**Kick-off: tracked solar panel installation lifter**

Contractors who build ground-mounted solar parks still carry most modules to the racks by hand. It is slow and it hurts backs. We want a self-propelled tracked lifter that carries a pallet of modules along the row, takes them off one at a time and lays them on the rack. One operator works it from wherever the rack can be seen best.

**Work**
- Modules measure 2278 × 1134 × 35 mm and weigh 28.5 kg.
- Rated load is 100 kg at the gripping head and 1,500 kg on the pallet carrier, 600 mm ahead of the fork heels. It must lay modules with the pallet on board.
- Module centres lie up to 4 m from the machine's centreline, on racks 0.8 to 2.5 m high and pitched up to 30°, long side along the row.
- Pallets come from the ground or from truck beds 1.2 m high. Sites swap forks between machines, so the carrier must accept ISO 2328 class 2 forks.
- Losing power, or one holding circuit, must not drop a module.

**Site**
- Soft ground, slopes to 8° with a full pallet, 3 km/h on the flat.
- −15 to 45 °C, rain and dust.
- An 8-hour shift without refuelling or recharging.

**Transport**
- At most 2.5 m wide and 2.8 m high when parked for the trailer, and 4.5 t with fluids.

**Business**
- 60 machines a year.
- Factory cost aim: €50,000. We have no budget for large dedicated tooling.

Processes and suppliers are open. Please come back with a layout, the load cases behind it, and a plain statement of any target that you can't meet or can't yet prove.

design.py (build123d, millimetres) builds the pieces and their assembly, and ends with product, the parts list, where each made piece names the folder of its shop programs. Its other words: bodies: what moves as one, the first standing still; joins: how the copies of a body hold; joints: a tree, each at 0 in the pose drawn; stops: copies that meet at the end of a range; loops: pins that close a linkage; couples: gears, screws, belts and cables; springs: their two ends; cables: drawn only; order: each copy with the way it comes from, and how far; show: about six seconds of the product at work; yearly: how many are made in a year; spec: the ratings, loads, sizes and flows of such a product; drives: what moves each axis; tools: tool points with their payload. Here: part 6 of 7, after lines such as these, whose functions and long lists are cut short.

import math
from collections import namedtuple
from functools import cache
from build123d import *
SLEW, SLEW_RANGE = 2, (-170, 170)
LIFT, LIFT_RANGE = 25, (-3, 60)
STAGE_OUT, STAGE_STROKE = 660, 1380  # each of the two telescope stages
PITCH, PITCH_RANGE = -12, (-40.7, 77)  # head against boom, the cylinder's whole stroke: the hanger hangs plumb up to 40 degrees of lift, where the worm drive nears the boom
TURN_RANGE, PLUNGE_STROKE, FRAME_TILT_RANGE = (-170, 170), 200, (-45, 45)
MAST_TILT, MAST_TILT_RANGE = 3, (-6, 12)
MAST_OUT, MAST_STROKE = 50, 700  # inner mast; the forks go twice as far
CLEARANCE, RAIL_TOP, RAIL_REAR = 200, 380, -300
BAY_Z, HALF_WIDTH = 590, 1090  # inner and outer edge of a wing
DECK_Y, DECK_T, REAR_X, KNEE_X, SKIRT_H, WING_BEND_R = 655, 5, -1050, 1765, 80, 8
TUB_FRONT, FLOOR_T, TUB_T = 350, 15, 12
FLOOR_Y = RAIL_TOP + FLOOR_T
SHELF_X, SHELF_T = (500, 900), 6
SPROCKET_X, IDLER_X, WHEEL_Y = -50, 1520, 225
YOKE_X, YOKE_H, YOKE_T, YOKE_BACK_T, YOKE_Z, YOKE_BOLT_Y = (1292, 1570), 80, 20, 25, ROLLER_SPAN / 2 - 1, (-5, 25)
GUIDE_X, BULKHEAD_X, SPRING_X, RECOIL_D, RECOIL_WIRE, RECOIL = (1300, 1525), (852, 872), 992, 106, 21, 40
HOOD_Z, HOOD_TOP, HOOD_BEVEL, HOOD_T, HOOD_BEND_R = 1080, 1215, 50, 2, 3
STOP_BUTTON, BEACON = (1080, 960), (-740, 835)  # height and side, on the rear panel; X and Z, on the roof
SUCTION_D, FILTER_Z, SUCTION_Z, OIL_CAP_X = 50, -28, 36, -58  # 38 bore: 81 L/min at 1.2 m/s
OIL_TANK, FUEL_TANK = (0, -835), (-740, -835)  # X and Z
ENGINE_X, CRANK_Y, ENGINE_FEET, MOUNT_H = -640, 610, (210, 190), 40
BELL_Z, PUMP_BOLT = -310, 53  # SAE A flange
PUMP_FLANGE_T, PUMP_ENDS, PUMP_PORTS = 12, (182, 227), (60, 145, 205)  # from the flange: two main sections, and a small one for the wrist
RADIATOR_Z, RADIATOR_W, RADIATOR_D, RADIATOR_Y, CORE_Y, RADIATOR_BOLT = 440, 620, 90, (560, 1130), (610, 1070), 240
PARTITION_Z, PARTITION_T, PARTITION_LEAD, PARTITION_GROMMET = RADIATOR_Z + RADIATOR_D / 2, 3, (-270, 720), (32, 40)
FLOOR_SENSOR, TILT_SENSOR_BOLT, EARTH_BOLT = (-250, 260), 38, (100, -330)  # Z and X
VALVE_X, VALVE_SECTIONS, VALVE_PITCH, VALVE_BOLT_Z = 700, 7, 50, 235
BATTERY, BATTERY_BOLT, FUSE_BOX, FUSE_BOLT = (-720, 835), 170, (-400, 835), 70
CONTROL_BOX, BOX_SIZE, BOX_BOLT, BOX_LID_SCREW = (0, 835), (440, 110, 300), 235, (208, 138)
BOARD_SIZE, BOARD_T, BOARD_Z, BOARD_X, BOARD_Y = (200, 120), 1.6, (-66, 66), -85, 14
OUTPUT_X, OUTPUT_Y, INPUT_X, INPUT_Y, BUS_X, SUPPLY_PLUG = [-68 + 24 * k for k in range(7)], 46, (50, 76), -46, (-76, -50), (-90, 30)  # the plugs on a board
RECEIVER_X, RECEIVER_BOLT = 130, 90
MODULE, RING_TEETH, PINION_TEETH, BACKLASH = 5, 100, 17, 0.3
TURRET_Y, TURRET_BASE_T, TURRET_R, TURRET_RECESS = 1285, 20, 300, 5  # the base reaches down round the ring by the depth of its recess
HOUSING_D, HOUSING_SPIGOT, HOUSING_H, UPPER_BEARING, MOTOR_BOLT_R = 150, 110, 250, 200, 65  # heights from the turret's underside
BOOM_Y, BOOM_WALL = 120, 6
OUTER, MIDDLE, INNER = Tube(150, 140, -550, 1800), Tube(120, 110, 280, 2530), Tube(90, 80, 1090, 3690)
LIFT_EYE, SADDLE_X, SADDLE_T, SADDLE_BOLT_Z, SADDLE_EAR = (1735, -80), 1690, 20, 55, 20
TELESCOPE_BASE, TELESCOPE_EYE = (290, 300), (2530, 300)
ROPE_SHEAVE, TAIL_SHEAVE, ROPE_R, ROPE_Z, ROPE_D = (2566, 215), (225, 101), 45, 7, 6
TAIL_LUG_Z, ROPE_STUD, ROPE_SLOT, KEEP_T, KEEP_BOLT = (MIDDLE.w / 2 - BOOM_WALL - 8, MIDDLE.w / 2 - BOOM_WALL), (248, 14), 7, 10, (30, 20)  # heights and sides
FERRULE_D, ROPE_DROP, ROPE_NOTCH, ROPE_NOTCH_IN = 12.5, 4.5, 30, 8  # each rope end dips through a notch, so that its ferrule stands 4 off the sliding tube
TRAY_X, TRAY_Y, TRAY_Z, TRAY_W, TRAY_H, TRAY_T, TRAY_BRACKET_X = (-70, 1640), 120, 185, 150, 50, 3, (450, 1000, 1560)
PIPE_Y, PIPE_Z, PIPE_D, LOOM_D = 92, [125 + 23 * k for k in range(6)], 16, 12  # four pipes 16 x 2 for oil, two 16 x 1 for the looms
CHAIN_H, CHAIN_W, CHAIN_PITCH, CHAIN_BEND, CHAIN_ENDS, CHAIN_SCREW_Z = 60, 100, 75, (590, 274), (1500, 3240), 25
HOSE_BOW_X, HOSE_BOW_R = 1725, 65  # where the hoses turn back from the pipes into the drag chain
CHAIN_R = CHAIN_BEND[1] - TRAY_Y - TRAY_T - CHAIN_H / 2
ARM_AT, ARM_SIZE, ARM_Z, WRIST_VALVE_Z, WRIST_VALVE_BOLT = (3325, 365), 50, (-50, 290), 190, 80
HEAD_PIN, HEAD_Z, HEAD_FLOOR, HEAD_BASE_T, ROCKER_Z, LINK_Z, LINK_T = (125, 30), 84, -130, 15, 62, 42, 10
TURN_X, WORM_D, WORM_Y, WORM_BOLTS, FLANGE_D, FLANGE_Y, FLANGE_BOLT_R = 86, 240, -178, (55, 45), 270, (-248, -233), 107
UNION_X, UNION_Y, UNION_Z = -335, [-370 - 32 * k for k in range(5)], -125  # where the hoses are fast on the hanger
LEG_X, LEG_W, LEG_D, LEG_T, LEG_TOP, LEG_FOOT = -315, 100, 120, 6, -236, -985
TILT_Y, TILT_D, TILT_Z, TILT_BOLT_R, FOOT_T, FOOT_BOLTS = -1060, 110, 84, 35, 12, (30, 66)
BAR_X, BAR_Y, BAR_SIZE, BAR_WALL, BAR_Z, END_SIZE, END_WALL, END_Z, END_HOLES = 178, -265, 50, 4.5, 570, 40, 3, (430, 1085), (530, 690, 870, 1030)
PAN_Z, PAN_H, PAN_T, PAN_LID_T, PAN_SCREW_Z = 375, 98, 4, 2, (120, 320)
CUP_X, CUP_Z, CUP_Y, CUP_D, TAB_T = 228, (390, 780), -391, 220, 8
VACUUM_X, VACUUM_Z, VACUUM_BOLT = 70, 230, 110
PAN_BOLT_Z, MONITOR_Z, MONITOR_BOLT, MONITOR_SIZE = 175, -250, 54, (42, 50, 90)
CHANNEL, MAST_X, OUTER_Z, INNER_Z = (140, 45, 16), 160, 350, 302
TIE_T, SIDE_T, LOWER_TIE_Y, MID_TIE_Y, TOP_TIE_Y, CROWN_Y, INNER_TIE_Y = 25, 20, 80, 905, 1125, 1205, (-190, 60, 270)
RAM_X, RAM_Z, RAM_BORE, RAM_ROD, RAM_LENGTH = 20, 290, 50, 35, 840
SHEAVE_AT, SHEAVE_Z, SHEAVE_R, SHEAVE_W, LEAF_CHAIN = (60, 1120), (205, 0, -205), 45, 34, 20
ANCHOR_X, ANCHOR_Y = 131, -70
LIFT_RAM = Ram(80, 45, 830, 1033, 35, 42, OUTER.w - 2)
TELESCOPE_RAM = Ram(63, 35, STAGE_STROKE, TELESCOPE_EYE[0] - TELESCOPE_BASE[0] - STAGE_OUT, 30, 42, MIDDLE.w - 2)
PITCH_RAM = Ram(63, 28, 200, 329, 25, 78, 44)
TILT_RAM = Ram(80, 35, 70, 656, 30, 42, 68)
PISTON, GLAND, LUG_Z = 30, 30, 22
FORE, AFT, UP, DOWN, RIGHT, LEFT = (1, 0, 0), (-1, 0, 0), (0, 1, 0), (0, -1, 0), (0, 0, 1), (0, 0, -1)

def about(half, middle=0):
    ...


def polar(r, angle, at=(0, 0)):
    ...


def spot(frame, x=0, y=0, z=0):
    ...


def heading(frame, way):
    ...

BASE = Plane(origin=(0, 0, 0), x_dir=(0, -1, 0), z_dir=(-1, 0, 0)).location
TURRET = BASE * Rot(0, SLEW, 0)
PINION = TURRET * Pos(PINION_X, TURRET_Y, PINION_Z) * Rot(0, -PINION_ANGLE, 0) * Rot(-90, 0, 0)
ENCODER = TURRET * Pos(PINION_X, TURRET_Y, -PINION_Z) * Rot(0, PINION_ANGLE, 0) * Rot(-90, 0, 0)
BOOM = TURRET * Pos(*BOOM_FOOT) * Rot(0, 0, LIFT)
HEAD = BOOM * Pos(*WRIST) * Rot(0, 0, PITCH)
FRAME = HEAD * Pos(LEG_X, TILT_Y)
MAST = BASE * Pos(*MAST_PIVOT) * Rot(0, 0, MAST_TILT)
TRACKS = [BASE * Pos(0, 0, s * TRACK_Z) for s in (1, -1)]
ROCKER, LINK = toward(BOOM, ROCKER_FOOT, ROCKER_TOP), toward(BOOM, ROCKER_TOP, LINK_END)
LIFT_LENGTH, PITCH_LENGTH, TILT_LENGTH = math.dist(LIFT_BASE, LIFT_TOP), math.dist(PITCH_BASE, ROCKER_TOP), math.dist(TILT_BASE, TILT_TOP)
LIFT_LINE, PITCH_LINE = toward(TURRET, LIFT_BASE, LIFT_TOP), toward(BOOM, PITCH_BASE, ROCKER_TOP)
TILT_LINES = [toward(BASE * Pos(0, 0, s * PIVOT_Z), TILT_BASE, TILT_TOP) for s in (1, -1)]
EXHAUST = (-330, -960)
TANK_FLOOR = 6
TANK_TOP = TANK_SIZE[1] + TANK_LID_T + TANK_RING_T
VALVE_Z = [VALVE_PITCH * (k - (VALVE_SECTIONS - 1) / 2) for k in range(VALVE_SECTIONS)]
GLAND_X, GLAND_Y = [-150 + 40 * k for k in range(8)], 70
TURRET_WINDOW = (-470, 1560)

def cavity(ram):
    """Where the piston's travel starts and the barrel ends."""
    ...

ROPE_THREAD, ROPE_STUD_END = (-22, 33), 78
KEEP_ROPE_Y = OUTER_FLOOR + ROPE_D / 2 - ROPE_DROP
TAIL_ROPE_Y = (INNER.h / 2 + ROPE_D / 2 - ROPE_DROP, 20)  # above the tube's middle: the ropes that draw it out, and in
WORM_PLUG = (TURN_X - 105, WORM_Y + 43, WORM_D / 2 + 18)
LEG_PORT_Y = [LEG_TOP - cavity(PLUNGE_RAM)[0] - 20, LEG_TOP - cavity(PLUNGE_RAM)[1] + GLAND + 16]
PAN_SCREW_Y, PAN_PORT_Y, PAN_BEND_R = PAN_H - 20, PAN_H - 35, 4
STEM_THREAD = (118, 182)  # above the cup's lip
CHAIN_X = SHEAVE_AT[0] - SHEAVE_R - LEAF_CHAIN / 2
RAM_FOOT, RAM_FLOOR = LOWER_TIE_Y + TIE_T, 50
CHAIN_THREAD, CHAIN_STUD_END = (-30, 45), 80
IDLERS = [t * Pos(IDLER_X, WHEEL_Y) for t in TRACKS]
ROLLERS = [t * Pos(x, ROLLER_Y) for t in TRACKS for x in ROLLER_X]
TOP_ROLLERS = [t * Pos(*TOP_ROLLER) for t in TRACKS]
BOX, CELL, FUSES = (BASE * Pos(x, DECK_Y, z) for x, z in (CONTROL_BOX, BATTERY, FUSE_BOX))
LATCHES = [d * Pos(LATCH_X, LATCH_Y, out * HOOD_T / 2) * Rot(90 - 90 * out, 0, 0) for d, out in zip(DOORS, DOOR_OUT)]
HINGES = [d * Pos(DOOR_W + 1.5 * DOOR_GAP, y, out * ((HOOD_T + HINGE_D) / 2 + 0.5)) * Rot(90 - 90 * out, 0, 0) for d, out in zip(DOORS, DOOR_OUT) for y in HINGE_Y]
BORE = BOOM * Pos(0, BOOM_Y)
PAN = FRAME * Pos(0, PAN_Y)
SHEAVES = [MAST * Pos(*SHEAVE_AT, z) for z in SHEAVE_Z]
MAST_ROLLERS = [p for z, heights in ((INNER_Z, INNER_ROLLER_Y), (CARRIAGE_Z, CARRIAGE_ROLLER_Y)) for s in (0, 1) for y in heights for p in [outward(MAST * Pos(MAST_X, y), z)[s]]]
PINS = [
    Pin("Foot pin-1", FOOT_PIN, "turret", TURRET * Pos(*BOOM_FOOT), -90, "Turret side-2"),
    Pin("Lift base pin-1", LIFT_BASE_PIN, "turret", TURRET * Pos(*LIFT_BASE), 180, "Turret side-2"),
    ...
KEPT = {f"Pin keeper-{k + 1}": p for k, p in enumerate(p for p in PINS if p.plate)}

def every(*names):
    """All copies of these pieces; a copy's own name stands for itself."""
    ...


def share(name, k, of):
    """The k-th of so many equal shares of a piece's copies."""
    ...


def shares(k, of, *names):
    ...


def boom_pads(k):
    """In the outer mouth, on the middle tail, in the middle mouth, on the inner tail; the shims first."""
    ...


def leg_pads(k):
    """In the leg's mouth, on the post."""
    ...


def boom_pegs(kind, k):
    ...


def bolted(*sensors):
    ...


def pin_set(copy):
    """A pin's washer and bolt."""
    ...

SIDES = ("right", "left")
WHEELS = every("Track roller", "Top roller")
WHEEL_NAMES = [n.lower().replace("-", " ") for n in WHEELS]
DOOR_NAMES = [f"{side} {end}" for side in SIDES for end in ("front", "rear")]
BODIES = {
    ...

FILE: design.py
    "outer boom": every("Outer boom", "Boom cap", "Foot cheek", "Foot boss", "Foot bush", "First collar", "Cylinder saddle", "Telescope lug", "Tray bracket", "Tray", "Telescope barrel",
                        "Saddle cap", "Saddle screw", "Rope stud", "Rope nut", "Rope jam nut", "Mouth strap", "Rope keep", "Keep bolt", "Tray bolt", "Tray nut", *bolted("Tilt sensor-2"),
                        "Drag chain")
    + boom_pads(0) + boom_pegs("screw", 0),
    "lift barrel": every("Lift barrel", "Pressure sensor-1", "Pressure sensor-2"),
    "lift rod": every("Lift rod"),
    "middle boom": every("Middle boom", "Second collar", "Collar strap", "Collar sole", "Tail lug", "Tail pin", "Telescope rod") + boom_pads(1) + boom_pads(2) + boom_pegs("dowel", 0) + boom_pegs("screw", 1),
    "rope sheave": every("Rope sheave"),
    "tail sheave": every("Tail sheave"),
    "inner boom": every("Inner boom", "Rope anchor", "Stop collar", "Pitch ear", "Cross arm", "Chain bracket", "Nose cheek", "Wrist boss", "Wrist bush", "Rocker boss", "Rocker bush",
                        "Wrist valve", "Wrist valve bolt", "Chain screw") + boom_pads(3) + boom_pegs("dowel", 1),
    "pitch barrel": every("Pitch barrel"),
    "pitch rod": every("Pitch rod"),
    "rocker": every("Rocker", "Rocker tie"),
    "link": every("Link plate", "Link eye", "Link boss", "Link bush"),
    "head": every("Head side", "Head base", "Head front", "Turn stop", "Worm drive", "Worm motor", "Worm drive screw", *bolted("Tilt sensor-3")),
    "hanger": every("Hanger side", "Worm output", "Hanger flange", "Turn dog", "Flange bolt", "Hose bracket", "Leg back", "Leg front", "Arm top", "Arm bottom", "Plunge barrel") + leg_pads(0) + share("Wide pad screw", 1, 2),
    "post": every("Plunge post", "Plunge rod", "Post pin", "Post clip", "Post foot", "Tilt actuator", "Actuator screw") + leg_pads(1) + share("Wide pad dowel", 1, 2),
    "vacuum frame": every("Frame pan", "Tilt shaft", "Tilt fork", "Tilt fork screw", "Fork disc", "Neck disc", "Disc bolt", "Neck", "Neck foot", "Neck washer", "Neck bolt", "Pan backing", "Pan grommet", "Pan lid", "Pan screw",
                          "Cup bar", "Bar sleeve", "Bar end", "Bar bolt", "Bar nut", "Pan bolt", "Pan nut", "Handle", "Cup tab", "Cup stem", "Stem nut", "Suction cup", "Vacuum pump", "Vacuum reservoir", "Vacuum screw",
                          "Vacuum monitor", "Monitor screw"),
    "outer mast": every("Outer channel", "Lower tie", "Middle tie", "Ram collar", "Top tie", "Mast lug", "Pivot boss", "Pivot bush", "Tilt bracket", "Bracket bush", "Bracket bolt", "Mast ram")
    + shares(0, 2, "Mast ram bolt", "Chain stud", "Chain nut", "Chain jam nut") + bolted("Tilt sensor-4", "Height sensor-1"),
    **{f"{side} tilt {part}": share(f"Tilt {part}", k, 2) for k, side in enumerate(SIDES) for part in ("barrel", "rod")},
    "inner mast": every("Inner channel", "Mast crown", "Inner tie", "Carriage stop", "Sheave hanger", "Wire eye", "Mast ram rod") + shares(1, 2, "Mast ram bolt") + shares(0, 2, "Mast roller stub", "Mast roller cap"),
    **{f"chain sheave {k + 1}": shares(k, 3, "Chain sheave", "Sheave bush") for k in range(3)},
    "carriage": every("Carriage plate", "Chain anchor", "Lower fork bar", "Upper fork bar", "Fork", "Fork latch", "Backrest post", "Backrest rail", "Backrest slat", "Backrest sleeve", "Backrest bolt",
                      "Module frame", "Module bed", "Module laminate", "Module guard")
    + shares(1, 2, "Mast roller stub", "Mast roller cap", "Chain stud", "Chain nut", "Chain jam nut"),
    **{f"mast roller {k + 1}": [c] for k, c in enumerate(every("Mast roller"))},
}
for p in PINS:
    BODIES[p.body] += [p.copy, *pin_set(p.copy)]
for keeper, p in KEPT.items():
    BODIES[p.body].append(keeper)


# ---- Joins; welds are MAG fillets, made before painting; screws and nuts take medium thread lock, but for lock nuts, jammed pairs and the screws of the control box
def joined(how, piece, *others):
    """Pairs the copies of a piece with those of each other one, share by share."""
    pairs = []
    for other in others:
        a, b = (every(*n) if isinstance(n, list) else every(n) for n in (piece, other))
        n = max(len(a), len(b))
        pairs += [[a[k * len(a) // n], b[k * len(b) // n], how] for k in range(n)]
    return pairs


def crossed(how, piece, other):
    return [[a, b, how] for a in every(piece) for b in every(other)]


WINGS = ["Right wing", "Left wing"]
JOINS = [
    *joined("weld", "Rail", "Front beam", "Track stub", "Tub floor", "Valve shelf"), *crossed("weld", "Rail", "Cross member"), *crossed("weld", "Rail", "Pedestal beam"),
    *joined("weld", "Stub cheek", "Rail", "Track stub", "Track frame"),
    *joined("weld", "Tub floor", "Tub side", "Tub rear", "Pedestal wall", "Pedestal beam", "Partition"), *joined("weld", "Tub rear", "Partition"),
    *joined("weld", "Ring seat", "Pedestal wall", "Slew stop"),
    *joined("weld", "Tub side", "Tub rear", "Outrigger", "Rear gusset", WINGS), *joined("weld", WINGS, "Outer skirt", "Inner skirt", "Outrigger", "Rear gusset", "Wing rib"),
    *joined("weld", WINGS, share("Hood post", 0, 2), share("Hood post", 1, 2)), *joined("weld", "Front beam", "Inner skirt", "Pivot lug"), *joined("weld", "Cross member-2", "Tilt lug"),
    *joined("weld", "Track frame", "Track stub", "Frame end", "Frame rib", "Top bracket", "Bulkhead", "Yoke guide"), *joined("weld", "Frame end", "Drive plate"),
    *joined("weld", "Drive gusset", "Frame end", "Drive plate"),
    *joined("press", "Idler", "Idler bearing outer", "Idler seal"), *joined("press", WHEELS, "Roller bearing outer", "Roller seal"),
    *joined("weld", "Hood side", "Hood front", "Hood rear", "Hood roof", "Door jamb", "Hinge pin"), *joined("weld", "Hood roof", "Hood front", "Hood rear"), *joined("weld", "Door", "Hinge socket"),
    *joined("weld", "Tank trough", "Tank end", "Tank lid", "Tank foot", "Drain boss"), *joined("weld", "Tank lid", "Tank ring"), *joined("press", "Hatch nut", "Hood rear"), *joined("press", "Roof nut", "Hood roof"),
    *joined("weld", "Turret base", "Turret side", "Turret web", "Slew housing", "Slew gusset", "Slew dog", "Shelf rib"), *crossed("weld", "Turret side", "Turret web"),
    *joined("weld", "Turret shelf", "Turret side", "Lift lug", "Shelf rib"), *joined("weld", "Slew gusset", "Turret side-1"), *joined("weld", "First collar", "Cylinder saddle", "Mouth strap"),
    *joined("press", "Slew pinion", "Pinion bearing inner", "Upper bearing inner"), *joined("press", "Slew housing", "Pinion bearing outer", "Upper bearing outer", "Motor dowel"),
    *joined("snap", "Circlip", "Slew pinion"), *joined("snap", "Post clip", "Post pin"),
    *joined("weld", "Outer boom", "Boom cap", "Foot cheek", "First collar", "Cylinder saddle", "Telescope lug", "Tray bracket", "Mouth strap"), *joined("weld", "Foot boss", "Foot cheek"), *joined("weld", "Tray", "Tray bracket"),
    *joined("weld", "Middle boom", "Second collar", "Tail lug"), *joined("weld", "Second collar", "Collar strap", "Collar sole"), *joined("press", "Tail pin", "Tail lug"),
    *joined("weld", "Inner boom", "Rope anchor", "Stop collar", "Pitch ear", "Nose cheek"), *joined("weld", "Cross arm", "Pitch ear", "Chain bracket"), *joined("weld", "Nose cheek", "Wrist boss", "Rocker boss"),
    *joined("press", "Middle boom", boom_pegs("dowel", 0)), *joined("press", "Inner boom", boom_pegs("dowel", 1)), *joined("press", "Plunge post", share("Wide pad dowel", 1, 2)),
    *joined("press", "Foot boss", "Foot bush"), *joined("press", "Wrist boss", "Wrist bush"), *joined("press", "Rocker boss", "Rocker bush"), *joined("press", "Pivot boss", "Pivot bush"),
    *joined("press", "Link eye", share("Link bush", 0, 2)), *joined("press", "Link boss", share("Link bush", 1, 2)), *joined("press", "Chain sheave", "Sheave bush"), *joined("press", "Tilt bracket", "Bracket bush"),
    *[[keeper, p.plate, "weld"] for keeper, p in KEPT.items()], *joined("weld", "Head base", "Turn stop"), *joined("weld", "Hanger flange", "Turn dog"), *joined("weld", "Hanger side-2", "Hose bracket"),
    *joined("weld", "Rocker", "Rocker tie"), *joined("weld", "Link plate", "Link eye", "Link boss"), *joined("weld", "Head side", "Head base", "Head front"),
    *joined("weld", "Hanger side", "Hanger flange", "Leg back", "Leg front", "Arm top", "Arm bottom"), *joined("weld", "Plunge post", "Post foot"), *joined("press", "Post pin", "Plunge post", "Plunge rod"),
    *joined("weld", "Fork disc", "Tilt fork"), *joined("weld", "Neck", "Neck disc", "Neck foot"), *joined("weld", "Cup bar", "Bar sleeve", "Frame pan", every("Cup tab")[8:], every("Cup tab")[0:8:2]),
    *joined("weld", "Frame pan", "Pan backing"), *crossed("weld", "Cup bar", "Handle"), *joined("weld", "Bar end", every("Cup tab")[1:8:2]),
    *joined("weld", "Outer channel", "Lower tie", "Middle tie", "Top tie", "Tilt bracket", "Mast lug"), *joined("weld", "Mast lug", "Lower tie", "Pivot boss"), *joined("weld", "Middle tie", "Ram collar"),
    *joined("weld", "Mast crown", "Inner channel", "Sheave hanger"), *crossed("weld", "Inner channel", "Inner tie"), *joined("weld", "Mast roller stub", ["Inner channel", "Carriage plate"]),
    *joined("weld", "Inner channel", "Carriage stop"),
    *joined("weld", "Carriage plate", "Chain anchor", "Lower fork bar", "Upper fork bar"), *crossed("weld", "Backrest rail", "Backrest post"), *crossed("weld", "Backrest rail", "Backrest slat"),
    *joined("weld", "Backrest post", "Backrest sleeve"), *joined("snap", "Rib grommet", "Wing rib"), *joined("snap", "Lamp grommet", WINGS),
    *joined("snap", "Pan grommet", "Frame pan"), *joined("snap", "Partition grommet", "Partition"), *joined("rests", "Module guard", "Module frame-2"),
    *joined("rests", "Fork latch", "Fork"),  # a spring inside the latch holds it down in the bar's notch
]


# ---- Joints
def joint(kind, name, on, moves, frame, axis, travel=None, pose=0, **words):
    span = {"range": [round(v - pose, 2) for v in travel]} if travel else {}
    return {"name": name, "type": kind, "on": on, "moves": moves, "at": spot(frame), "axis": heading(frame, axis)} | span | words


def spinning(name, on, frame):
    return joint("hinge", name, on, name, frame, RIGHT)


def cylinder_joints(name, on, line, ram, length):
    return [joint("hinge", f"{name} barrel", on, f"{name} barrel", line, RIGHT), joint("slide", f"{name} rod", f"{name} barrel", f"{name} rod", line, FORE, (ram.closed, ram.closed + ram.stroke), length)]


def loop(a, b, frame):
    return {"between": [a, b], "at": spot(frame), "axis": heading(frame, RIGHT)}


JOINTS = [
    *[joint("hinge", f"{side} sprocket", "chassis", f"{side} sprocket", t * Pos(SPROCKET_X, WHEEL_Y), LEFT) for side, t in zip(SIDES, TRACKS)],
    *[joint("slide", f"{side} recoil", "chassis", f"{side} yoke", at, FORE, (-RECOIL, 0)) for side, at in zip(SIDES, IDLERS)],
    *[joint("hinge", f"{side} idler", f"{side} yoke", f"{side} idler", at, LEFT) for side, at in zip(SIDES, IDLERS)],
    *[joint("hinge", name, "chassis", name, at, LEFT) for name, at in zip(WHEEL_NAMES, ROLLERS + TOP_ROLLERS)],
    *[joint("hinge", f"{name} door", "chassis", f"{name} door", HINGES[2 * k], UP, (0, 180), after={f"{name} latch": 90}, holds_by=[f"Hinge socket-{2 * k + 1}", f"Hinge pin-{2 * k + 1}"])
      for k, name in enumerate(DOOR_NAMES)],
    *[joint("hinge", f"{name} latch", f"{name} door", f"{name} latch", LATCHES[k], RIGHT, (0, 90), holds_by=[f"Latch handle-{k + 1}", f"Latch pan-{k + 1}"]) for k, name in enumerate(DOOR_NAMES)],
    joint("hinge", "slew", "chassis", "turret", TURRET * Pos(0, TURRET_Y), UP, SLEW_RANGE, SLEW),
    spinning("slew pinion", "turret", PINION),
    spinning("encoder pinion", "turret", ENCODER),
    joint("hinge", "boom lift", "turret", "outer boom", BOOM, RIGHT, LIFT_RANGE, LIFT),
    *cylinder_joints("lift", "turret", LIFT_LINE, LIFT_RAM, LIFT_LENGTH),
    joint("slide", "telescope", "outer boom", "middle boom", BORE * Pos(OUTER.mouth, 0), FORE, (0, STAGE_STROKE), STAGE_OUT),
    joint("slide", "second stage", "middle boom", "inner boom", BORE * Pos(MIDDLE.mouth, 0), FORE, (0, STAGE_STROKE), STAGE_OUT),
    spinning("rope sheave", "middle boom", BOOM * Pos(*ROPE_SHEAVE)),
    spinning("tail sheave", "middle boom", BOOM * Pos(*TAIL_SHEAVE)),
    joint("hinge", "wrist pitch", "inner boom", "head", HEAD, RIGHT, PITCH_RANGE, PITCH),
    spinning("rocker", "inner boom", ROCKER),
    spinning("link", "rocker", LINK),
    *cylinder_joints("pitch", "inner boom", PITCH_LINE, PITCH_RAM, PITCH_LENGTH),
    joint("hinge", "wrist turn", "head", "hanger", HEAD * Pos(TURN_X, FLANGE_Y[1]), UP, TURN_RANGE),
    joint("slide", "plunge", "hanger", "post", HEAD * Pos(LEG_X, LEG_FOOT), DOWN, (0, PLUNGE_STROKE)),
    joint("hinge", "frame tilt", "post", "vacuum frame", FRAME, RIGHT, FRAME_TILT_RANGE),
    joint("hinge", "mast tilt", "chassis", "outer mast", MAST, RIGHT, MAST_TILT_RANGE, MAST_TILT),
    *[j for side, line in zip(SIDES, TILT_LINES) for j in cylinder_joints(f"{side} tilt", "chassis", line, TILT_RAM, TILT_LENGTH)],
    joint("slide", "mast lift", "outer mast", "inner mast", MAST * Pos(MAST_X, 0), UP, (0, MAST_STROKE), MAST_OUT),
    joint("slide", "carriage", "inner mast", "carriage", MAST * Pos(MAST_X, 0), UP, (0, MAST_STROKE), MAST_OUT),
    *[spinning(f"chain sheave {k + 1}", "inner mast", at) for k, at in enumerate(SHEAVES)],
    *[spinning(f"mast roller {k + 1}", ("inner mast", "carriage")[k // 4], at) for k, at in enumerate(MAST_ROLLERS)],
]
LOOPS = [
    loop("lift rod", "outer boom", BOOM * Pos(*LIFT_EYE)), loop("link", "head", HEAD * Pos(*HEAD_PIN)), loop("pitch rod", "rocker", LINK),
    *[loop(f"{side} tilt rod", "outer mast", line * Pos(TILT_LENGTH, 0)) for side, line in zip(SIDES, TILT_LINES)],
]
COUPLES = [
    *[{"follows": f"{side} idler", "drive": f"{side} sprocket", "between": [f"Idler-{k + 1}", f"Sprocket-{k + 1}"], "belt": f"Rubber track-{k + 1}"} for k, side in enumerate(SIDES)],
    *[{"follows": name, "drive": f"{SIDES[k]} sprocket", "between": [shell, f"Sprocket-{k + 1}"], "belt": f"Rubber track-{k + 1}"} for name, shell, k in zip(WHEEL_NAMES, WHEELS, [0] * 5 + [1] * 5)],
    *[{"follows": name.lower(), "drive": "slew", "ratio": RING_TEETH / PINION_TEETH, "between": [f"{name}-1", "Slewing ring outer-1"], "planet": True} for name in ("Slew pinion", "Encoder pinion")],
    {"follows": "second stage", "drive": "telescope", "ratio": 1, "cable": True},
    {"follows": "carriage", "drive": "mast lift", "ratio": 1, "cable": True},  # three leaf chains lift it, and its weight lowers it
]
STOPS = [
    *[{"joint": "slew", "at": at - SLEW, "between": ["Slew dog-1", "Slew stop-1"]} for at in SLEW_RANGE],
    *[{"joint": "wrist turn", "at": at, "between": ["Turn dog-1", "Turn stop-1"]} for at in TURN_RANGE],
    {"joint": "wrist pitch", "at": PITCH_RANGE[0] - PITCH, "between": ["Pitch rod-1", "Pitch barrel-1"]},
    *[{"joint": f"{side} recoil", "at": at, "between": [f"Spring rod-{k + 1}", f"Grease ram-{k + 1}"]} for k, side in enumerate(SIDES) for at in (-RECOIL, 0)],
    *[{"joint": "telescope", "at": at - STAGE_OUT, "between": ["Telescope rod-1", "Telescope barrel-1"]} for at in (0, STAGE_STROKE)],
    *[{"joint": "plunge", "at": at, "between": ["Plunge rod-1", "Plunge barrel-1"]} for at in (0, PLUNGE_STROKE)],
    *[{"joint": "mast lift", "at": at - MAST_OUT, "between": ["Mast ram rod-1", "Mast ram-1"]} for at in (0, MAST_STROKE)],
]
SPRINGS = [{"copy": f"Recoil spring-{k + 1}", "from": ["chassis", spot(t, SPRING_X, WHEEL_Y)], "to": [f"{side} yoke", spot(t, YOKE_X[0], WHEEL_Y)]} for k, (side, t) in enumerate(zip(SIDES, TRACKS))]

def drive(name, fixed, moving, rated, peak, speed):
    return {"joint": name, "by": [fixed, moving], "rated": rated, "peak": peak, "speed": speed, "brake": True}


DRIVES = [
    *[drive(f"{side} sprocket", f"Travel motor-{k + 1}", f"Travel hub-{k + 1}", 2800, 3200, 250) for k, side in enumerate(SIDES)],  # the torque is that of low gear, the speed (3 km/h) that of high gear
    drive("slew", "Slew motor-1", "Slew motor shaft-1", 4400, 4800, 9),  # 147:1 in all: the motor runs at 220 rpm on 4.4 L/min, and still at 10 rpm when the cups creep at 35 mm/s
    drive("boom lift", "Lift barrel-1", "Lift rod-1", 40000, 46000, 4),  # 90 kN on the shortest lever
    drive("telescope", "Telescope barrel-1", "Telescope rod-1", 34000, 37000, 75),  # 37 kN out at the port relief, 38 kN in
    drive("wrist pitch", "Pitch barrel-1", "Pitch rod-1", 3400, 3750, 8),  # 45 kN on 84 mm, where the load first asks most; the lever runs from 56 to 128 mm as the load grows
    drive("wrist turn", "Worm drive-1", "Worm output-1", 1350, 1500, 15),
    drive("plunge", "Plunge barrel-1", "Plunge rod-1", 12000, 13500, 60),  # as it lifts; downward it presses with 1.5 kN at most
    drive("frame tilt", "Tilt actuator-1", "Tilt shaft-1", 720, 800, 8),
    drive("mast tilt", "Tilt barrel-1", "Tilt rod-1", 24000, 27000, 3),  # two cylinders pull 73 kN each on 186 mm
    drive("mast lift", "Mast ram-1", "Mast ram rod-1", 60000, 70000, 75),  # two rams push 35 kN each
]


def run(d, finish, *legs):
    """A cable through legs of (body, frame, point, point, ...); at each point it follows the longer of its two stretches."""
    points = [(body, Vector(spot(frame, *p))) for body, frame, *places in legs for p in places]
    steps = [b[1] - a[1] for a, b in zip(points, points[1:])]
    ways = [(a * a.length + b * b.length).normalized() for a, b in zip(steps[:1] + steps, steps + steps[-1:])]
    return {"d": d, "finish": finish, "through": [[body, list(p), [round(v, 4) for v in way]] for (body, p), way in zip(points, ways)]}


def over(centre, r, angles, z):
    return [(*polar(r, a, centre), z) for a in angles]


def coil(start, end, turns, r=22):
    """A coiled vacuum tube that runs along z."""
    count = 4 * turns
    return [(start[0] + (end[0] - start[0]) * k / count + r * math.sin(k * math.pi / 2), start[1] + (end[1] - start[1]) * k / count + r * (1 - math.cos(k * math.pi / 2)),
             start[2] + (end[2] - start[2]) * k / count) for k in range(count + 1)]


def crimped(hose, ends=(0, -1), length=32):
    """A hose with a steel sleeve on its ends."""
    sleeves = [[[body, p, way], [body, [round(a + (1 + 2 * k) * length * b, 2) for a, b in zip(p, way)], way]][::1 + 2 * k] for k in ends for body, p, way in [hose["through"][k]]]
    return [hose, *[{"d": hose["d"] + 5, "finish": "zinc steel", "through": points} for points in sleeves]]


HOSE, WIRE, STEEL, TUBE = "black rubber", "black plastic", "blackened steel", "white plastic"
PORT_Y, FILTER_Y = RAIL_TOP + SHELF_T + 135, DECK_Y + TANK_FLOOR + TANK_TOP + 35


def from_port(section, side, *points):
    """From port A or B of a valve section."""
    x, z = VALVE_X + 30 * side, VALVE_Z[section]
    return ("chassis", BASE, (x, PORT_Y, z), (x + 25 * side, PORT_Y + 60, z), *points)


def up_the_pedestal(k):
    """Six lines side by side through the pedestal's window and the slewing ring, and out through the turret's side."""
    z, x = polar(40, 60 * k + 15)
    lane, high = 22 * (k - 2.5), TURRET_WINDOW[1] + 20 * (k - 2.5)
    return [("chassis", BASE, (420, 590, lane), (190, 600, lane * 0.9), (x + 20, 760, z), (x, 1150, z)),
            ("turret", TURRET, (x, 1330, z), (-200, high - 60, z), (-420, high, 20), (TURRET_WINDOW[0], high, 100), (-500, high + 40, 170 + 6 * k))]


def round_the_foot(k):
    z = PIPE_Z[k]
    return ("outer boom", BOOM, (-210, -60, z + 20), (-190, 60, z), (-70, PIPE_Y, z))


def along_the_pipes(k, end):
    return ("outer boom", BOOM, (-70, PIPE_Y, PIPE_Z[k]), (end, PIPE_Y, PIPE_Z[k]))


def through_the_chain(k, z, *points):
    low, high = about(CHAIN_R, CHAIN_BEND[1])
    return [("outer boom", BOOM, (1600, PIPE_Y, PIPE_Z[k]), *over((HOSE_BOW_X, PIPE_Y + HOSE_BOW_R), HOSE_BOW_R, (-90, -40, 10, 60, 110), PIPE_Z[k]), (1590, low + 12, z), (CHAIN_ENDS[0], low + 5, z)),
            ("middle boom", BOOM, *over(CHAIN_BEND, CHAIN_R, (270, 225, 180, 135, 90), z)), ("inner boom", BOOM, (CHAIN_ENDS[1] - 60, high, z), *points)]


def wrist_port(k, x):
    return (ARM_AT[0] + x, ARM_AT[1] + ARM_SIZE / 2 + 60, WRIST_VALVE_Z + 33 * (k - 1.5))


def ram_port(ram, end):
    return (cavity(ram)[1] - GLAND - 16 if end else cavity(ram)[0] + 20, ram.bore / 2 + (20 if ram.bore > 70 else 17), 0)


def above(point, rise):
    return (point[0], point[1] + rise, point[2])


GLANDS = [(CONTROL_BOX[0] + x, DECK_Y + GLAND_Y, CONTROL_BOX[1] - BOX_SIZE[2] / 2) for x in GLAND_X]
STEM_TOP, SWITCH_X = CUP_Y + STEM_THREAD[1] + 30, -VACUUM_X - 48


def out_of_the_pan(end, bar):
    """Through the grommet in one end wall, on the way to the front or the rear bar."""
    return [(5 * bar, PAN_PORT_Y - 5, end * (PAN_Z - 14)), (5 * bar, PAN_PORT_Y - 5, end * (PAN_Z + 8)), (15 * bar, PAN_PORT_Y + 20, end * (PAN_Z + 50))]


def on_board(board, x, z):
    return (BOARD_X + x, PLUG_Y, BOARD_Z[board] + z)


# where each gland's cable is plugged in: two boom looms on board 2, supply and valve loom on board 1, two lamps on the receiver, two sensor looms on board 1
PLUG_Y = BOARD_Y + BOARD_T + 8
PLUGS = [on_board(1, OUTPUT_X[2], OUTPUT_Y), on_board(1, OUTPUT_X[5], OUTPUT_Y), on_board(0, *SUPPLY_PLUG), on_board(0, OUTPUT_X[3], OUTPUT_Y),
         *[(RECEIVER_X - 50, BOARD_Y + 30, z) for z in (-20, -55)], *[on_board(0, x, INPUT_Y) for x in INPUT_X]]


def from_gland(k, *points):
    (x, y, z), (plug_x, plug_y, plug_z) = GLANDS[k], PLUGS[k]
    plug = (CONTROL_BOX[0] + plug_x, DECK_Y + plug_y, CONTROL_BOX[1] + plug_z)
    bow = (plug[0] - 35, plug[1] + 10, plug[2] - 15) if k in (4, 5) else above(plug, 45)
    return ("chassis", BASE, plug, bow, (x, y, z + 20), (x, y, z - 10), (x, y, z - 80), *points)


def forward(k, *points):
    """From a gland down into the channel between partition and tub side, and out at its open front."""
    y, z = DECK_Y - 30 - 16 * (7 - k), (PARTITION_Z + BAY_Z - TUB_T) / 2
    return from_gland(k, (GLANDS[k][0] + 50, y + 45, z), (GLANDS[k][0] + 130, y, z), (TUB_FRONT + 30, y, z), *points)


def through_the_partition(dx, dy):
    return [(PARTITION_LEAD[0] + dx, PARTITION_LEAD[1] + dy, z) for z in about(-40, PARTITION_Z)]


def fuse_terminal(x, y):
    return (FUSE_BOX[0] + x, DECK_Y + y, FUSE_BOX[1] - 55)


def union(k, side):
    """On the hose bracket: side 1 is that of the loop, -1 that of the leg."""
    return (UNION_X - LEG_T / 2 + side * LEG_T / 2, UNION_Y[k], UNION_Z)


def down_the_leg(k, x, z, *heights):
    # from a union round to the back of the leg, and down it; the slack for the plunge lies at its foot
    return ("hanger", HEAD, union(k, -1), (x - 5, UNION_Y[k] - 25, UNION_Z + 3), (x - 10, -590, -90), *[(x, y, z) for y in (-690, *heights)])


def monitor_end(s, y, gap=0):
    """The outer end of the vacuum monitor on the right (1) or left (-1) side, as seen from the pan."""
    return (-s * BAR_X, BAR_SIZE + y, s * (MONITOR_SIZE[2] / 2 - MONITOR_Z + gap))


def branch(k, plug, bow):
    """Cores that leave a gland's cable inside the control box."""
    return run(6, WIRE, ("chassis", BOX, *[(GLAND_X[k], GLAND_Y, z - BOX_SIZE[2] / 2) for z in (-10, 20)], (GLAND_X[k], GLAND_Y + 12, 60 - BOX_SIZE[2] / 2), bow, plug))


def link(d, a, b):
    """A lead inside the control box that bows from plug to plug."""
    return run(d, WIRE, ("chassis", BOX, a, (a[0] - 15 * (a[1] > PLUG_Y), a[1] + 30, a[2]), above(b, 35), b))


# Supply: 12 V from the battery (80 Ah) and the alternator (60 A), through the isolator and fuse box.
#   return: 35 mm2 from the battery's minus to the engine block, 16 mm2 to the fuse box's earth bar, and a strap from the block to the tub floor. Every loom has its own return core from the earth bar.
#   starter: 35 mm2 from the battery, 250 A while cranking; the alternator's 10 mm2 lead has an 80 A fuse.
#   engine: start, stop, throttle and glow relays in the fuse box, switched by the receiver through the supply cable; so is the beacon.
#   control rail, 12 V 5 A: radio receiver, the logic of both driver boards and all sensors, by the control box's supply cable.
#   coil rail, 12 V 15 A: through the 40 A stop relay, whose coil runs through the stop button's two NC contacts and the receiver's safety contact.
#   Each function of a board has its own 3 A fuse and high-side switch, a low-side switch for each of its two coils (1.5 A), and a read-back: one short or chafed core moves nothing, and is found.
#   driver board 1: right and left travel, slew, boom lift, telescope, mast lift and the dump valve, by the valve loom; it reads the three pressure sensors and the fuel level by the sensor looms.
#   driver board 2: mast tilt by the valve loom; pitch, turn, plunge and frame tilt by the first boom loom; the two vacuum releases, each a function of its own, and both monitors by the second.
#   bus, RS-485: receiver, both boards, by the sensor looms the slew encoder, the height sensor and the tilt sensors of chassis, boom and mast, and by the first boom loom
#   and the worm drive's bundle the turn's encoder and the head's tilt sensor.
#   vacuum rails, 2 x 12 V 7.5 A, ahead of the stop relay: each feeds one monitor and, by its pressure switch, one pump; the monitors sound on their own cells if it fails.
#   lamp rail, 12 V 5 A: both work lamps. The spring brakes are lifted by oil pressure and close when the dump valve opens.
# Oil: each pump section idles over its bypass compensator at 10 bar, and works at 10 bar over its own highest load. The two main sections (36 L/min each) feed the valve bank;
#   the small one (8 L/min, 2.5 kW at its relief) feeds the wrist valve alone, so the dump valve stays open while a module is placed.
# Limiter, on board 1: the lift cylinder's two pressures and the boom's angle give the boom's moment, the mast's pressure the load on the forks, and the mast's two sensors their height and tilt.
# At 90% of the chart the beacon sounds; at 100% only the moves of boom, mast and tracks that gain margin are left.
#   Load chart, kN m about the foot pin, read between its slopes. It keeps in reserve a quarter of the load on the forks, a quarter of that on the cups and a tenth of the head's weight, with dry or full
#   tanks and the stack's centre up to 770 ahead of the forks' heels and 600 above them. Drawn in, the level boom has 7, and picking a module off the forks 11.5; at full reach it has 14 to 15.5 empty,
#   15.5 to 17.5 with one module and 18.5 to 21 with 100 kg. At a dash, over 1500 kg and on more than 10 degrees the forks only go down and back, and the boom only comes in.
#                                     forks up to 400 high, mast upright or back        forks higher, or mast forward
#     slew          on the forks      to 1 degree    5 degrees    10 degrees            to 1 degree    5 degrees    10 degrees
#     0 to 60       to 1000 kg        21.5           21.5         19                    21.5           20           13.5
#                   to 1250 kg        21.5           18.5         13                    18.5           13           7.5
#                   to 1500 kg        16.5           12.5         8.5                   12             7.5          -
#     60 to 135     to 1250 kg        21.5           20.5         16                    21.5           20           11
#                   to 1500 kg        21.5           20.5         12.5                  21.5           12           -
#     135 to 170    to 1250 kg        18             16           13                    17.5           15.5         12
#                   to 1500 kg        18             16           13                    17.5           15.5         -
#   Mast down: within 20 of their lower stops the rams' pressure says nothing, and the limiter takes the rows for 1500 kg.
#   Travel: 0.5 km/h, with ramps of a second. Faster only with the forks low, the boom within 60 of ahead and its moment 5 under the chart; with more than 500 kg on the forks, 1.8 km/h at most.
#   Boom and mast: within 30 of ahead the forks may stand 340 high under the level boom, and 60 more for each degree of lift; below level they are right down. Whichever move would break this stops:
#     mast up, boom down, or the slew into that sector.
#   Wrist: the head goes below -12 only with the hanger turned 80 or more from under the boom, and the hanger turns back only with the head at -12 or above.
#     With the stages less than 500 out that angle is 110, so that the cup bars clear the lift cylinder; turned less than that with the head below -12, the boom comes in no further.
#   Vacuum: with it on and either monitor short of -60 kPa, the beacon sounds, and boom up, telescope out and travel stop. Boom down, telescope in, slew and wrist stay, at creep speed, to land the load
#     on the other circuit. Without power the boom is let down by the hand screw of its holding valve and its spool's manual override.
#   Cups: either circuit alone holds twice 100 kg on wet glass up to 45 degrees. If the boom's moment rises by more than 45 kg would give
#     as the load comes off its bed, the boom rises only as far as the pitch can keep the hanger plumb. The frame tilt should then stop at 30 degrees, for its torque, but no sensor reads its angle yet:
#     until one is fitted, the operator has to keep to that.
DRAIN_TEE, FUSE_FACE = (420, 470, -280), FUSE_BOX[0] - 45
PLUS_POST, MINUS_POST = [(BATTERY[0] + x, DECK_Y + 220, BATTERY[1] - 55) for x in (115, -115)]
SUCTION_STUB, RETURN_STUB = OIL_TANK[1] + SUCTION_Z + 70, OIL_TANK[1] + FILTER_Z - 70
COOLER_X, RADIATOR_FACE = ENGINE_X + RADIATOR_W / 2, RADIATOR_Z - RADIATOR_D / 2
IN_THE_RING = [("chassis", BASE, (420, 640, 30), (190, 640, 0), (-30, 760, 0), (-62, 1150, 0)), ("turret", TURRET, (-62, 1330, 0))]
OUT_LEFT = ("turret", TURRET, (-250, 1450, -30), (-440, 1540, -50), (*TURRET_WINDOW, -110))
# Both wrist bundles hang free from the cross arm to the hose bracket, wrapped together in a loop: 2.3 m, where the ends of turn and pitch ask for 1.7
WRIST_LOOP = ("hanger", HEAD, (-420, -340, -70), (-385, -410, -190), (-280, -475, -275), (-275, -635, -435), (-290, -790, -470), (-280, -850, -395), (-205, -780, -275), (-125, -590, -260),
              (-105, -430, -205), (-140, -375, -140), (UNION_X + 70, UNION_Y[2], UNION_Z))
# The worm drive's bundle arches over the pitch cylinder, and the head draws this slack out as it rises
WORM_LOOP = ("inner boom", BOOM, (3475, 470, 195), (3575, 525, 165), (3635, 545, 70), (3690, 470, 30), (3700, 390, 90), (3680, 290, 165), (3610, 170, 190))
TILT_PORT, TILT_SLACK = (-TILT_D / 2 - 10, 0), ((-125, 215), (-215, 205), (-265, 165), (-262, 105), (-205, 75))  # the frame tilt's ports, and the loop of their hoses
# The wrist's oil comes straight from the pump's small section, and goes back into the return line at the valve bank's outlet
WRIST_FEED = ("chassis", BASE, *[(ENGINE_X + x, CRANK_Y, BELL_Z - PUMP_PORTS[2]) for x in (44, 110)], (-300, 545, -520), (200, 520, -460), (480, 570, -350), (585, 635, -170), (540, 610, -30))
WRIST_RETURN = ("chassis", BASE, (VALVE_X, PORT_Y + 15, 195), (600, 610, 120))
CABLES = [
    # oil: suction, a pressure line from each main pump section to the valve bank, and the return through cooler and filter
    run(SUCTION_D, HOSE, ("chassis", BASE, (0, FILTER_Y, SUCTION_STUB), (-20, FILTER_Y - 15, -610), (-250, 850, -490), (-450, 630, -455), (ENGINE_X + 44, CRANK_Y, BELL_Z - PUMP_PORTS[1]))),
    run(22, HOSE, ("chassis", BASE, (ENGINE_X + 44, CRANK_Y, BELL_Z - PUMP_PORTS[0]), (-400, 570, -370), (200, 560, -330), (600, 600, -240), (VALVE_X, PORT_Y + 15, -195))),
    run(22, HOSE, ("chassis", BASE, (ENGINE_X - 44, CRANK_Y, BELL_Z - PUMP_PORTS[1]), (-780, 570, -460), (-700, 480, -470), (-400, 490, -430), (200, 490, -370), (620, 470, -320), (VALVE_X, 450, 22 - VALVE_BOLT_Z))),
    run(25, HOSE, ("chassis", BASE, (VALVE_X, PORT_Y + 15, 195), (630, 610, 250), (450, 560, 330), (100, 570, 400), (-200, 600, RADIATOR_Z), (COOLER_X, 600, RADIATOR_Z))),
    run(25, HOSE, ("chassis", BASE, (COOLER_X, 1020, RADIATOR_Z), (-240, 1030, 390), (-230, 1060, 0), (-200, 1080, -500), (-170, 1075, -880), (-80, 1065, -1020), (0, FILTER_Y, -990), (0, FILTER_Y, RETURN_STUB))),
    # fuel out and back, coolant out and back, exhaust
    *[run(d, HOSE, ("chassis", BASE, (FUEL_TANK[0] + dx, FILTER_Y - 10, FUEL_TANK[1] + 55), (FUEL_TANK[0] + dx, FILTER_Y, -680), (-720 + dx, 1110, -400), (-680 + dx, 1060, -150), (-660 + dx, 1000, -100)))
      for d, dx in ((10, -9), (8, 9))],
    run(38, HOSE, ("chassis", BASE, (-735, 920, 180), (-790, 1030, 230), (-800, 1100, 320), (-800, 1100, RADIATOR_FACE))),
    run(38, HOSE, ("chassis", BASE, (-850, 580, RADIATOR_FACE), (-840, 575, 320), (-750, 575, 290), (-730, 580, 240))),
    run(45, STEEL, ("chassis", BASE, (-850, 900, -260), (-900, 860, -330), (EXHAUST[1], 650, EXHAUST[0]), (EXHAUST[1], 350, EXHAUST[0]))),
    # travel motors, and their case drains, which meet on the way to the tank
    *[run(18, HOSE, from_port(3 + 3 * s, side, (580, 530 + 12 * side, s * 450), (480, 450 + 12 * side, s * 640), (310, 380 + 14 * side, s * 675), (120, 275 + 20 * side, s * 690), (SPROCKET_X + 55, WHEEL_Y + 20 * side, s * 700)))
      for s in (1, -1) for side in (1, -1)],
    *[run(12, HOSE, ("chassis", BASE, (SPROCKET_X + 30, WHEEL_Y + 45, s * 700), (60, 330, s * 690), (310, 415, s * 670), (480, 490, s * 620), (490, 500, s * 450), DRAIN_TEE)) for s in (1, -1)],
    run(12, HOSE, ("chassis", BASE, DRAIN_TEE, (270, 560, -400), (230, 900, -500), (205, FILTER_Y, -700), (120, FILTER_Y, OIL_TANK[1] + FILTER_Z), (38, FILTER_Y, OIL_TANK[1] + FILTER_Z))),
    # mast
    *[c for s, side, line in zip((1, -1), SIDES, TILT_LINES) for end in (0, 1)
      for c in crimped(run(14, HOSE, from_port(2, 2 * end - 1, (930, 590, s * 150)), (f"{side} tilt barrel", line, above(ram_port(TILT_RAM, end), 70), ram_port(TILT_RAM, end))))],
    *[run(18, HOSE, from_port(4, 1, (1000, 470, s * 60), (1600, 440, s * 100)), ("outer mast", MAST, (-130, 130, s * 170), (-50, 135, s * 260), (RAM_X - 30, RAM_FOOT + 35, s * RAM_Z))) for s in (1, -1)],
    *[run(LEAF_CHAIN, STEEL, ("outer mast", MAST, (CHAIN_X, MID_TIE_Y + CHAIN_STUD_END, z)), ("inner mast", MAST, *over(SHEAVE_AT, SHEAVE_R + LEAF_CHAIN / 2, (180, 135, 90, 45, 0), z)),
          ("carriage", MAST, (ANCHOR_X, ANCHOR_Y + CHAIN_STUD_END, z))) for z in SHEAVE_Z],
    # slew and lift
    *[run(14, HOSE, from_port(1, side), ("chassis", BASE, (420, 560, 14 * side), (190, 560, 14 * side), (10 * side, 760, 0), (10 * side, 1150, 0)),
          ("turret", TURRET, (10 * side, 1330, 0), (-220, 1420, 40 + 10 * side), (-440, 1500, 50 + 10 * side), (TURRET_WINDOW[0] + 12 * side, 1502, 100), (-400, 1560 + 15 * side, 180)),
          ("turret", PINION, (0, -92, HOUSING_H + 65 + 18 * side))) for side in (1, -1)],
    *[run(14, HOSE, from_port(5, side), ("chassis", BASE, (420, 530, 40 * side), (190, 535, 30 * side), (62, 760, 14 * side), (62, 1150, 14 * side)),
          ("turret", TURRET, (62, 1330, 14 * side), (40, 1600, 62 * side), (150, 1680, 68 * side)), ("lift barrel", LIFT_LINE, (150, 10, 75 * side), (190, -85, 40 * side))) for side in (1, -1)],
    # boom: four hoses and two looms round the foot, in steel pipes under the tray, and on to the telescope cylinder or through the drag chain
    *[c for k, start in enumerate((from_port(3, 1), from_port(3, -1), WRIST_RETURN, WRIST_FEED)) for c in crimped(run(PIPE_D, HOSE, start, *up_the_pedestal(k), round_the_foot(k)), [-1])],
    *[run(LOOM_D, WIRE, forward(k - 4, (480, 590, 400), (490, 590, 170)), *up_the_pedestal(k), round_the_foot(k)) for k in (4, 5)],
    *[run(PIPE_D, "#8a7a48 paint", along_the_pipes(k, 1600)) for k in range(6)],
    *[c for k in (0, 1) for c in crimped(run(14, HOSE, ("outer boom", BOOM, (1600, PIPE_Y, PIPE_Z[k]), (1680 + 20 * k, 110, 98), (1600, 250, 95), (1500 - 900 * (1 - k), 385, 60)),
                                             ("outer boom", BOOM * Pos(*TELESCOPE_BASE), above(ram_port(TELESCOPE_RAM, k), 45), ram_port(TELESCOPE_RAM, k))))],
    *[c for k in (2, 3) for z in [TRAY_Z + 22 * (k - 3.5)] for c in crimped(run(PIPE_D, HOSE, *through_the_chain(k, z, (3255, 425, z), wrist_port(k - 2, -30))))],
    *[run(LOOM_D, WIRE, *through_the_chain(k, z, (3255, 425, z), wrist_port(k - 2, -30))) for k in (4, 5) for z in [TRAY_Z + 22 * (k - 3.5)]],
    # telescope ropes: out from the studs over the collar's sheave, in from the keep over the tail sheave; a swaged ferrule on each end that has no stud
    *[run(ROPE_D, "steel", ("outer boom", BOOM, (SADDLE_X + ROPE_STUD_END, ROPE_STUD[0], s * ROPE_STUD[1])), ("middle boom", BOOM, *over(ROPE_SHEAVE, ROPE_R, (90, 45, 0, -45, -90), s * ROPE_Z)),
          ("inner boom", BORE, (INNER.tail + ROPE_NOTCH, TAIL_ROPE_Y[0] + ROPE_DROP, s * ROPE_Z), *[(INNER.tail - x, TAIL_ROPE_Y[0], s * ROPE_Z) for x in (0, KEEP_T)])) for s in (1, -1)],
    *[run(ROPE_D, "steel", ("outer boom", BOOM, *[(OUTER.mouth + x, KEEP_ROPE_Y, z) for x in (KEEP_T, 0)], (OUTER.mouth - ROPE_NOTCH, KEEP_ROPE_Y + ROPE_DROP, z)),
          ("middle boom", BOOM, *over(TAIL_SHEAVE, ROPE_R, (270, 225, 180, 135, 90), z)), ("inner boom", BORE, (INNER.tail, TAIL_ROPE_Y[1], z))) for z in about(ROPE_Z)],
    *[run(FERRULE_D, "steel", (body, BOOM, (x, y, z), (x + length, y, z))) for z in about(ROPE_Z) for body, x, y, length in (
        ("outer boom", OUTER.mouth + KEEP_T, KEEP_ROPE_Y, 25), ("inner boom", INNER.tail - KEEP_T, BOOM_Y + TAIL_ROPE_Y[0], -25), ("inner boom", INNER.tail, BOOM_Y + TAIL_ROPE_Y[1], 25))],
    # wrist: two loops to the pitch cylinder, a wrapped bundle to the worm drive, and two down to the hanger's bracket, one with four hoses and one with the vacuum leads
    *[c for k in (0, 1) for c in crimped(run(16, HOSE, ("inner boom", BOOM, wrist_port(k, 130), (3530 + 25 * k, 445, 150), (3545 + 30 * k, 370, 80)),
                                             ("pitch barrel", PITCH_LINE, above(ram_port(PITCH_RAM, k), 45), ram_port(PITCH_RAM, k))))],
    run(30, HOSE, ("inner boom", BOOM, wrist_port(2, 130)), WORM_LOOP, ("head", HEAD, (-215, -150, 150), (TURN_X - 260, WORM_Y, WORM_D / 2 + 18))),
    *[run(6, WIRE, ("head", HEAD, (-215, -150, 150), (-150, -135, 122), *way)) for way in (  # the bus leaves that bundle for the turn's encoder and the head's tilt sensor
        ((-70, -108, 125), (WORM_PLUG[0] - 8, WORM_PLUG[1] + 24, WORM_PLUG[2]), WORM_PLUG),
        ((-45, -126, 100), (5, HEAD_FLOOR + 4, HEAD_Z - 6), (TURN_X - 30, HEAD_FLOOR + 8, HEAD_Z - 7), *[(TURN_X, HEAD_FLOOR + 14, z) for z in (50, 34)]))],
    run(26, HOSE, ("inner boom", BOOM, wrist_port(3, 130), (3560, 470, 170), (3600, 410, -20), (3620, 250, -110), (3680, 120, -170), (3660, -40, -220), (3540, -60, -170), (3400, -35, -130), (3355, -40, -50), (3380, -40, 20)),
        WRIST_LOOP),
    run(30, HOSE, ("inner boom", BOOM, (3200, 430, 240), (3265, 405, 325), (3355, 285, 320), (3390, 60, 150), (3380, -40, 20)), WRIST_LOOP),
    *[c for k in range(5) for c in crimped(run(11, HOSE, ("hanger", HEAD, WRIST_LOOP[-1], (UNION_X + 36, UNION_Y[k], UNION_Z), union(k, 1))), [-1], 24)],
    *[c for k in (0, 1) for c in crimped(run(12, HOSE, ("hanger", HEAD, union(k, -1), (-400, UNION_Y[k], UNION_Z), (-480, LEG_PORT_Y[k] - 40 + 60 * k, -70), (-440, LEG_PORT_Y[k], 0), (LEG_X - 37, LEG_PORT_Y[k], 0))))],
    # the frame tilt's hoses rise from 45 degree elbows, so that they and their slack stay above the fork disc as it swings up
    *[c for k, s in ((2, 1), (3, -1)) for c in crimped(run(12, HOSE, down_the_leg(k, -391 - 7 * s, 30 * s - 5, -790),
                                                           ("post", FRAME, *[(*p, 30 * s) for p in (*TILT_SLACK, polar(70, 180 + FRAME_TILT_RANGE[0], TILT_PORT), TILT_PORT)])))],
    # each vacuum circuit has its own lead: to its monitor, on through its end of the pan to the valves and pressure switch, and from there to the pump, which draws from the reservoir
    *[run(7, WIRE, down_the_leg(4, -380, 5 * s - 8, LEG_FOOT + 50), ("post", FRAME, (-125, 80, 8 * s), (-235, 65, 10 * s), (-270, -15, 20 * s), (-215, -125, 40 * s)),
          ("vacuum frame", PAN, (-125, PAN_H + 14, s * 130), (-s * 60, PAN_H + 9, s * 240), (-s * 135, PAN_H + 14, s * 350), monitor_end(s, 48, 70), monitor_end(s, 35))) for s in (1, -1)],
    *[run(7, WIRE, ("vacuum frame", PAN, monitor_end(s, 20), monitor_end(s, 22, 60), (-s * 120, 85, s * 440), (-s * 20, 75, s * 430), *[(0, PAN_PORT_Y + 7, s * (PAN_Z + z)) for z in (8, -14)],
                    (-30, 75, s * 348), (-125, 70, s * 345), (SWITCH_X, 66, s * (VACUUM_Z + 40)))) for s in (1, -1)],
    *[run(5, WIRE, ("vacuum frame", PAN, (SWITCH_X - 6, 55, z - 40), (SWITCH_X - 4, 42, z - 110), (-20, 35, z - 122), (VACUUM_X - 10, 38, z - 118), (VACUUM_X, 38, z - 85))) for z in about(VACUUM_Z)],
    *[run(8, TUBE, ("vacuum frame", PAN, (VACUUM_X - 36, 49, z + 55), (42 - VACUUM_X, 49, z + 55))) for z in about(VACUUM_Z)],
    *[run(6, TUBE, ("vacuum frame", PAN, out_of_the_pan(s, 1)[-1], (-s * 110, 70, s * 455), monitor_end(s, 12, 70), monitor_end(s, 10))) for s in (1, -1)],  # each monitor reads its circuit next to the cups
    # each reservoir serves two cups at its own end of the front bar and two at the far end of the rear bar, so that either circuit alone holds a module level
    *[run(8, TUBE, ("vacuum frame", PAN, (-VACUUM_X, 55, s * (VACUUM_Z + 95)), (-45, 57, s * (PAN_Z - 32)), *out_of_the_pan(s, 1))) for s in (1, -1)],
    *[run(8, TUBE, ("vacuum frame", PAN, (-VACUUM_X, 45, -s * (VACUUM_Z - 95)), (-85, 38 + 6 * s, -s * 85), (-104, 38 + 6 * s, 0), (-65, 26, s * 90), (0, 20, s * 150), (3, 22, s * 300), *out_of_the_pan(s, -1))) for s in (1, -1)],
    *[run(8, TUBE, ("vacuum frame", PAN, out_of_the_pan(s, t)[-1]), ("vacuum frame", FRAME, (t * 130, STEM_TOP + 40, s * (PAN_Z + 45)), *coil((t * CUP_X, STEM_TOP, s * CUP_Z[0]), (t * CUP_X, STEM_TOP, s * CUP_Z[1]), 5)))
      for s in (1, -1) for t in (1, -1)],
    # wiring: battery to fuse box, plus and minus; through the partition to starter, block and alternator, and from the relays to the engine; earth strap
    run(12, "red plastic", ("chassis", BASE, PLUS_POST, (-520, 900, 790), (-480, 760, 810), (FUSE_FACE, DECK_Y + 60, FUSE_BOX[1] - 20))),
    run(10, WIRE, ("chassis", BASE, MINUS_POST, (-770, 930, 740), (-520, 860, 720), (-440, 730, 735), fuse_terminal(-30, 30))),
    run(12, "red plastic", ("chassis", BASE, fuse_terminal(0, 50), (-380, 710, 680), *through_the_partition(6.5, -4), (-290, 700, 250), (-350, 660, -50), (ENGINE_X + 202, CRANK_Y + 30, -100))),
    run(12, WIRE, ("chassis", BASE, MINUS_POST, (-800, 900, 700), (-400, 760, 620), *through_the_partition(-6.5, -4), (-330, 700, 250), (-430, 700, 50), (ENGINE_X + 125, 700, 20))),
    run(8, "red plastic", ("chassis", BASE, fuse_terminal(25, 70), (-350, 730, 680), *through_the_partition(4.5, 8), (-310, 770, 220), (ENGINE_X + 242, CRANK_Y + 190, 150))),
    run(8, WIRE, ("chassis", BASE, fuse_terminal(-25, 65), (-400, 735, 680), *through_the_partition(-4.5, 8), (-340, 750, 60), (-440, 760, -80), (ENGINE_X + 125, 760, -100))),
    run(12, "zinc steel", ("chassis", BASE, (ENGINE_X + 125, 560, 60), (-430, 530, 80), (-390, 420, EARTH_BOLT[0]), (EARTH_BOLT[1] - 9, FLOOR_Y + 6, EARTH_BOLT[0]))),
    run(14, WIRE, from_gland(2, (-140, 735, 545), (-290, 750, 620), (-340, 710, 720), fuse_terminal(25, 35))),  # supply: each rail with its return, and the cores of the relays
    run(14, WIRE, forward(3, (480, 490, 400), (VALVE_X - 160, RAIL_TOP + SHELF_T + 50, 190), (VALVE_X - 142, RAIL_TOP + SHELF_T + 45, -150))),
    link(6, (RECEIVER_X - 50, BOARD_Y + 30, 30), on_board(1, BUS_X[1], INPUT_Y)),  # control rail and bus
    link(6, *[on_board(k, BUS_X[0], INPUT_Y) for k in (0, 1)]), link(8, *[on_board(k, *SUPPLY_PLUG) for k in (0, 1)]),  # the same, and the coil rail, from board to board
    branch(2, (RECEIVER_X - 50, BOARD_Y + 30, 5), (30, 80, 0)),  # control rail, lamp rail, safety contact and relays
    *[branch(k, plug, above(plug, 55)) for k, plug in ((2, PLUGS[1]), (3, on_board(1, OUTPUT_X[0], OUTPUT_Y)), (1, on_board(1, OUTPUT_X[6], OUTPUT_Y)), (1, on_board(1, INPUT_X[0], INPUT_Y)),
                                                      (0, on_board(1, BUS_X[1], INPUT_Y)), *[(k, on_board(0, BUS_X[1], INPUT_Y)) for k in (6, 7)])],  # vacuum rails, mast tilt, second release, monitors, and the sensors' bus
    run(7, WIRE, ("chassis", BASE, (FUSE_FACE, DECK_Y + 40, FUSE_BOX[1] + 35), (-520, 800, 960), (-900, 1040, 960), (REAR_X + 47, *STOP_BUTTON))),
    run(6, WIRE, ("chassis", BASE, (FUSE_FACE, DECK_Y + 60, FUSE_BOX[1] + 15), (-520, 930, 880), (-710, 1110, 840), (BEACON[0], HOOD_TOP - 16, BEACON[1]))),
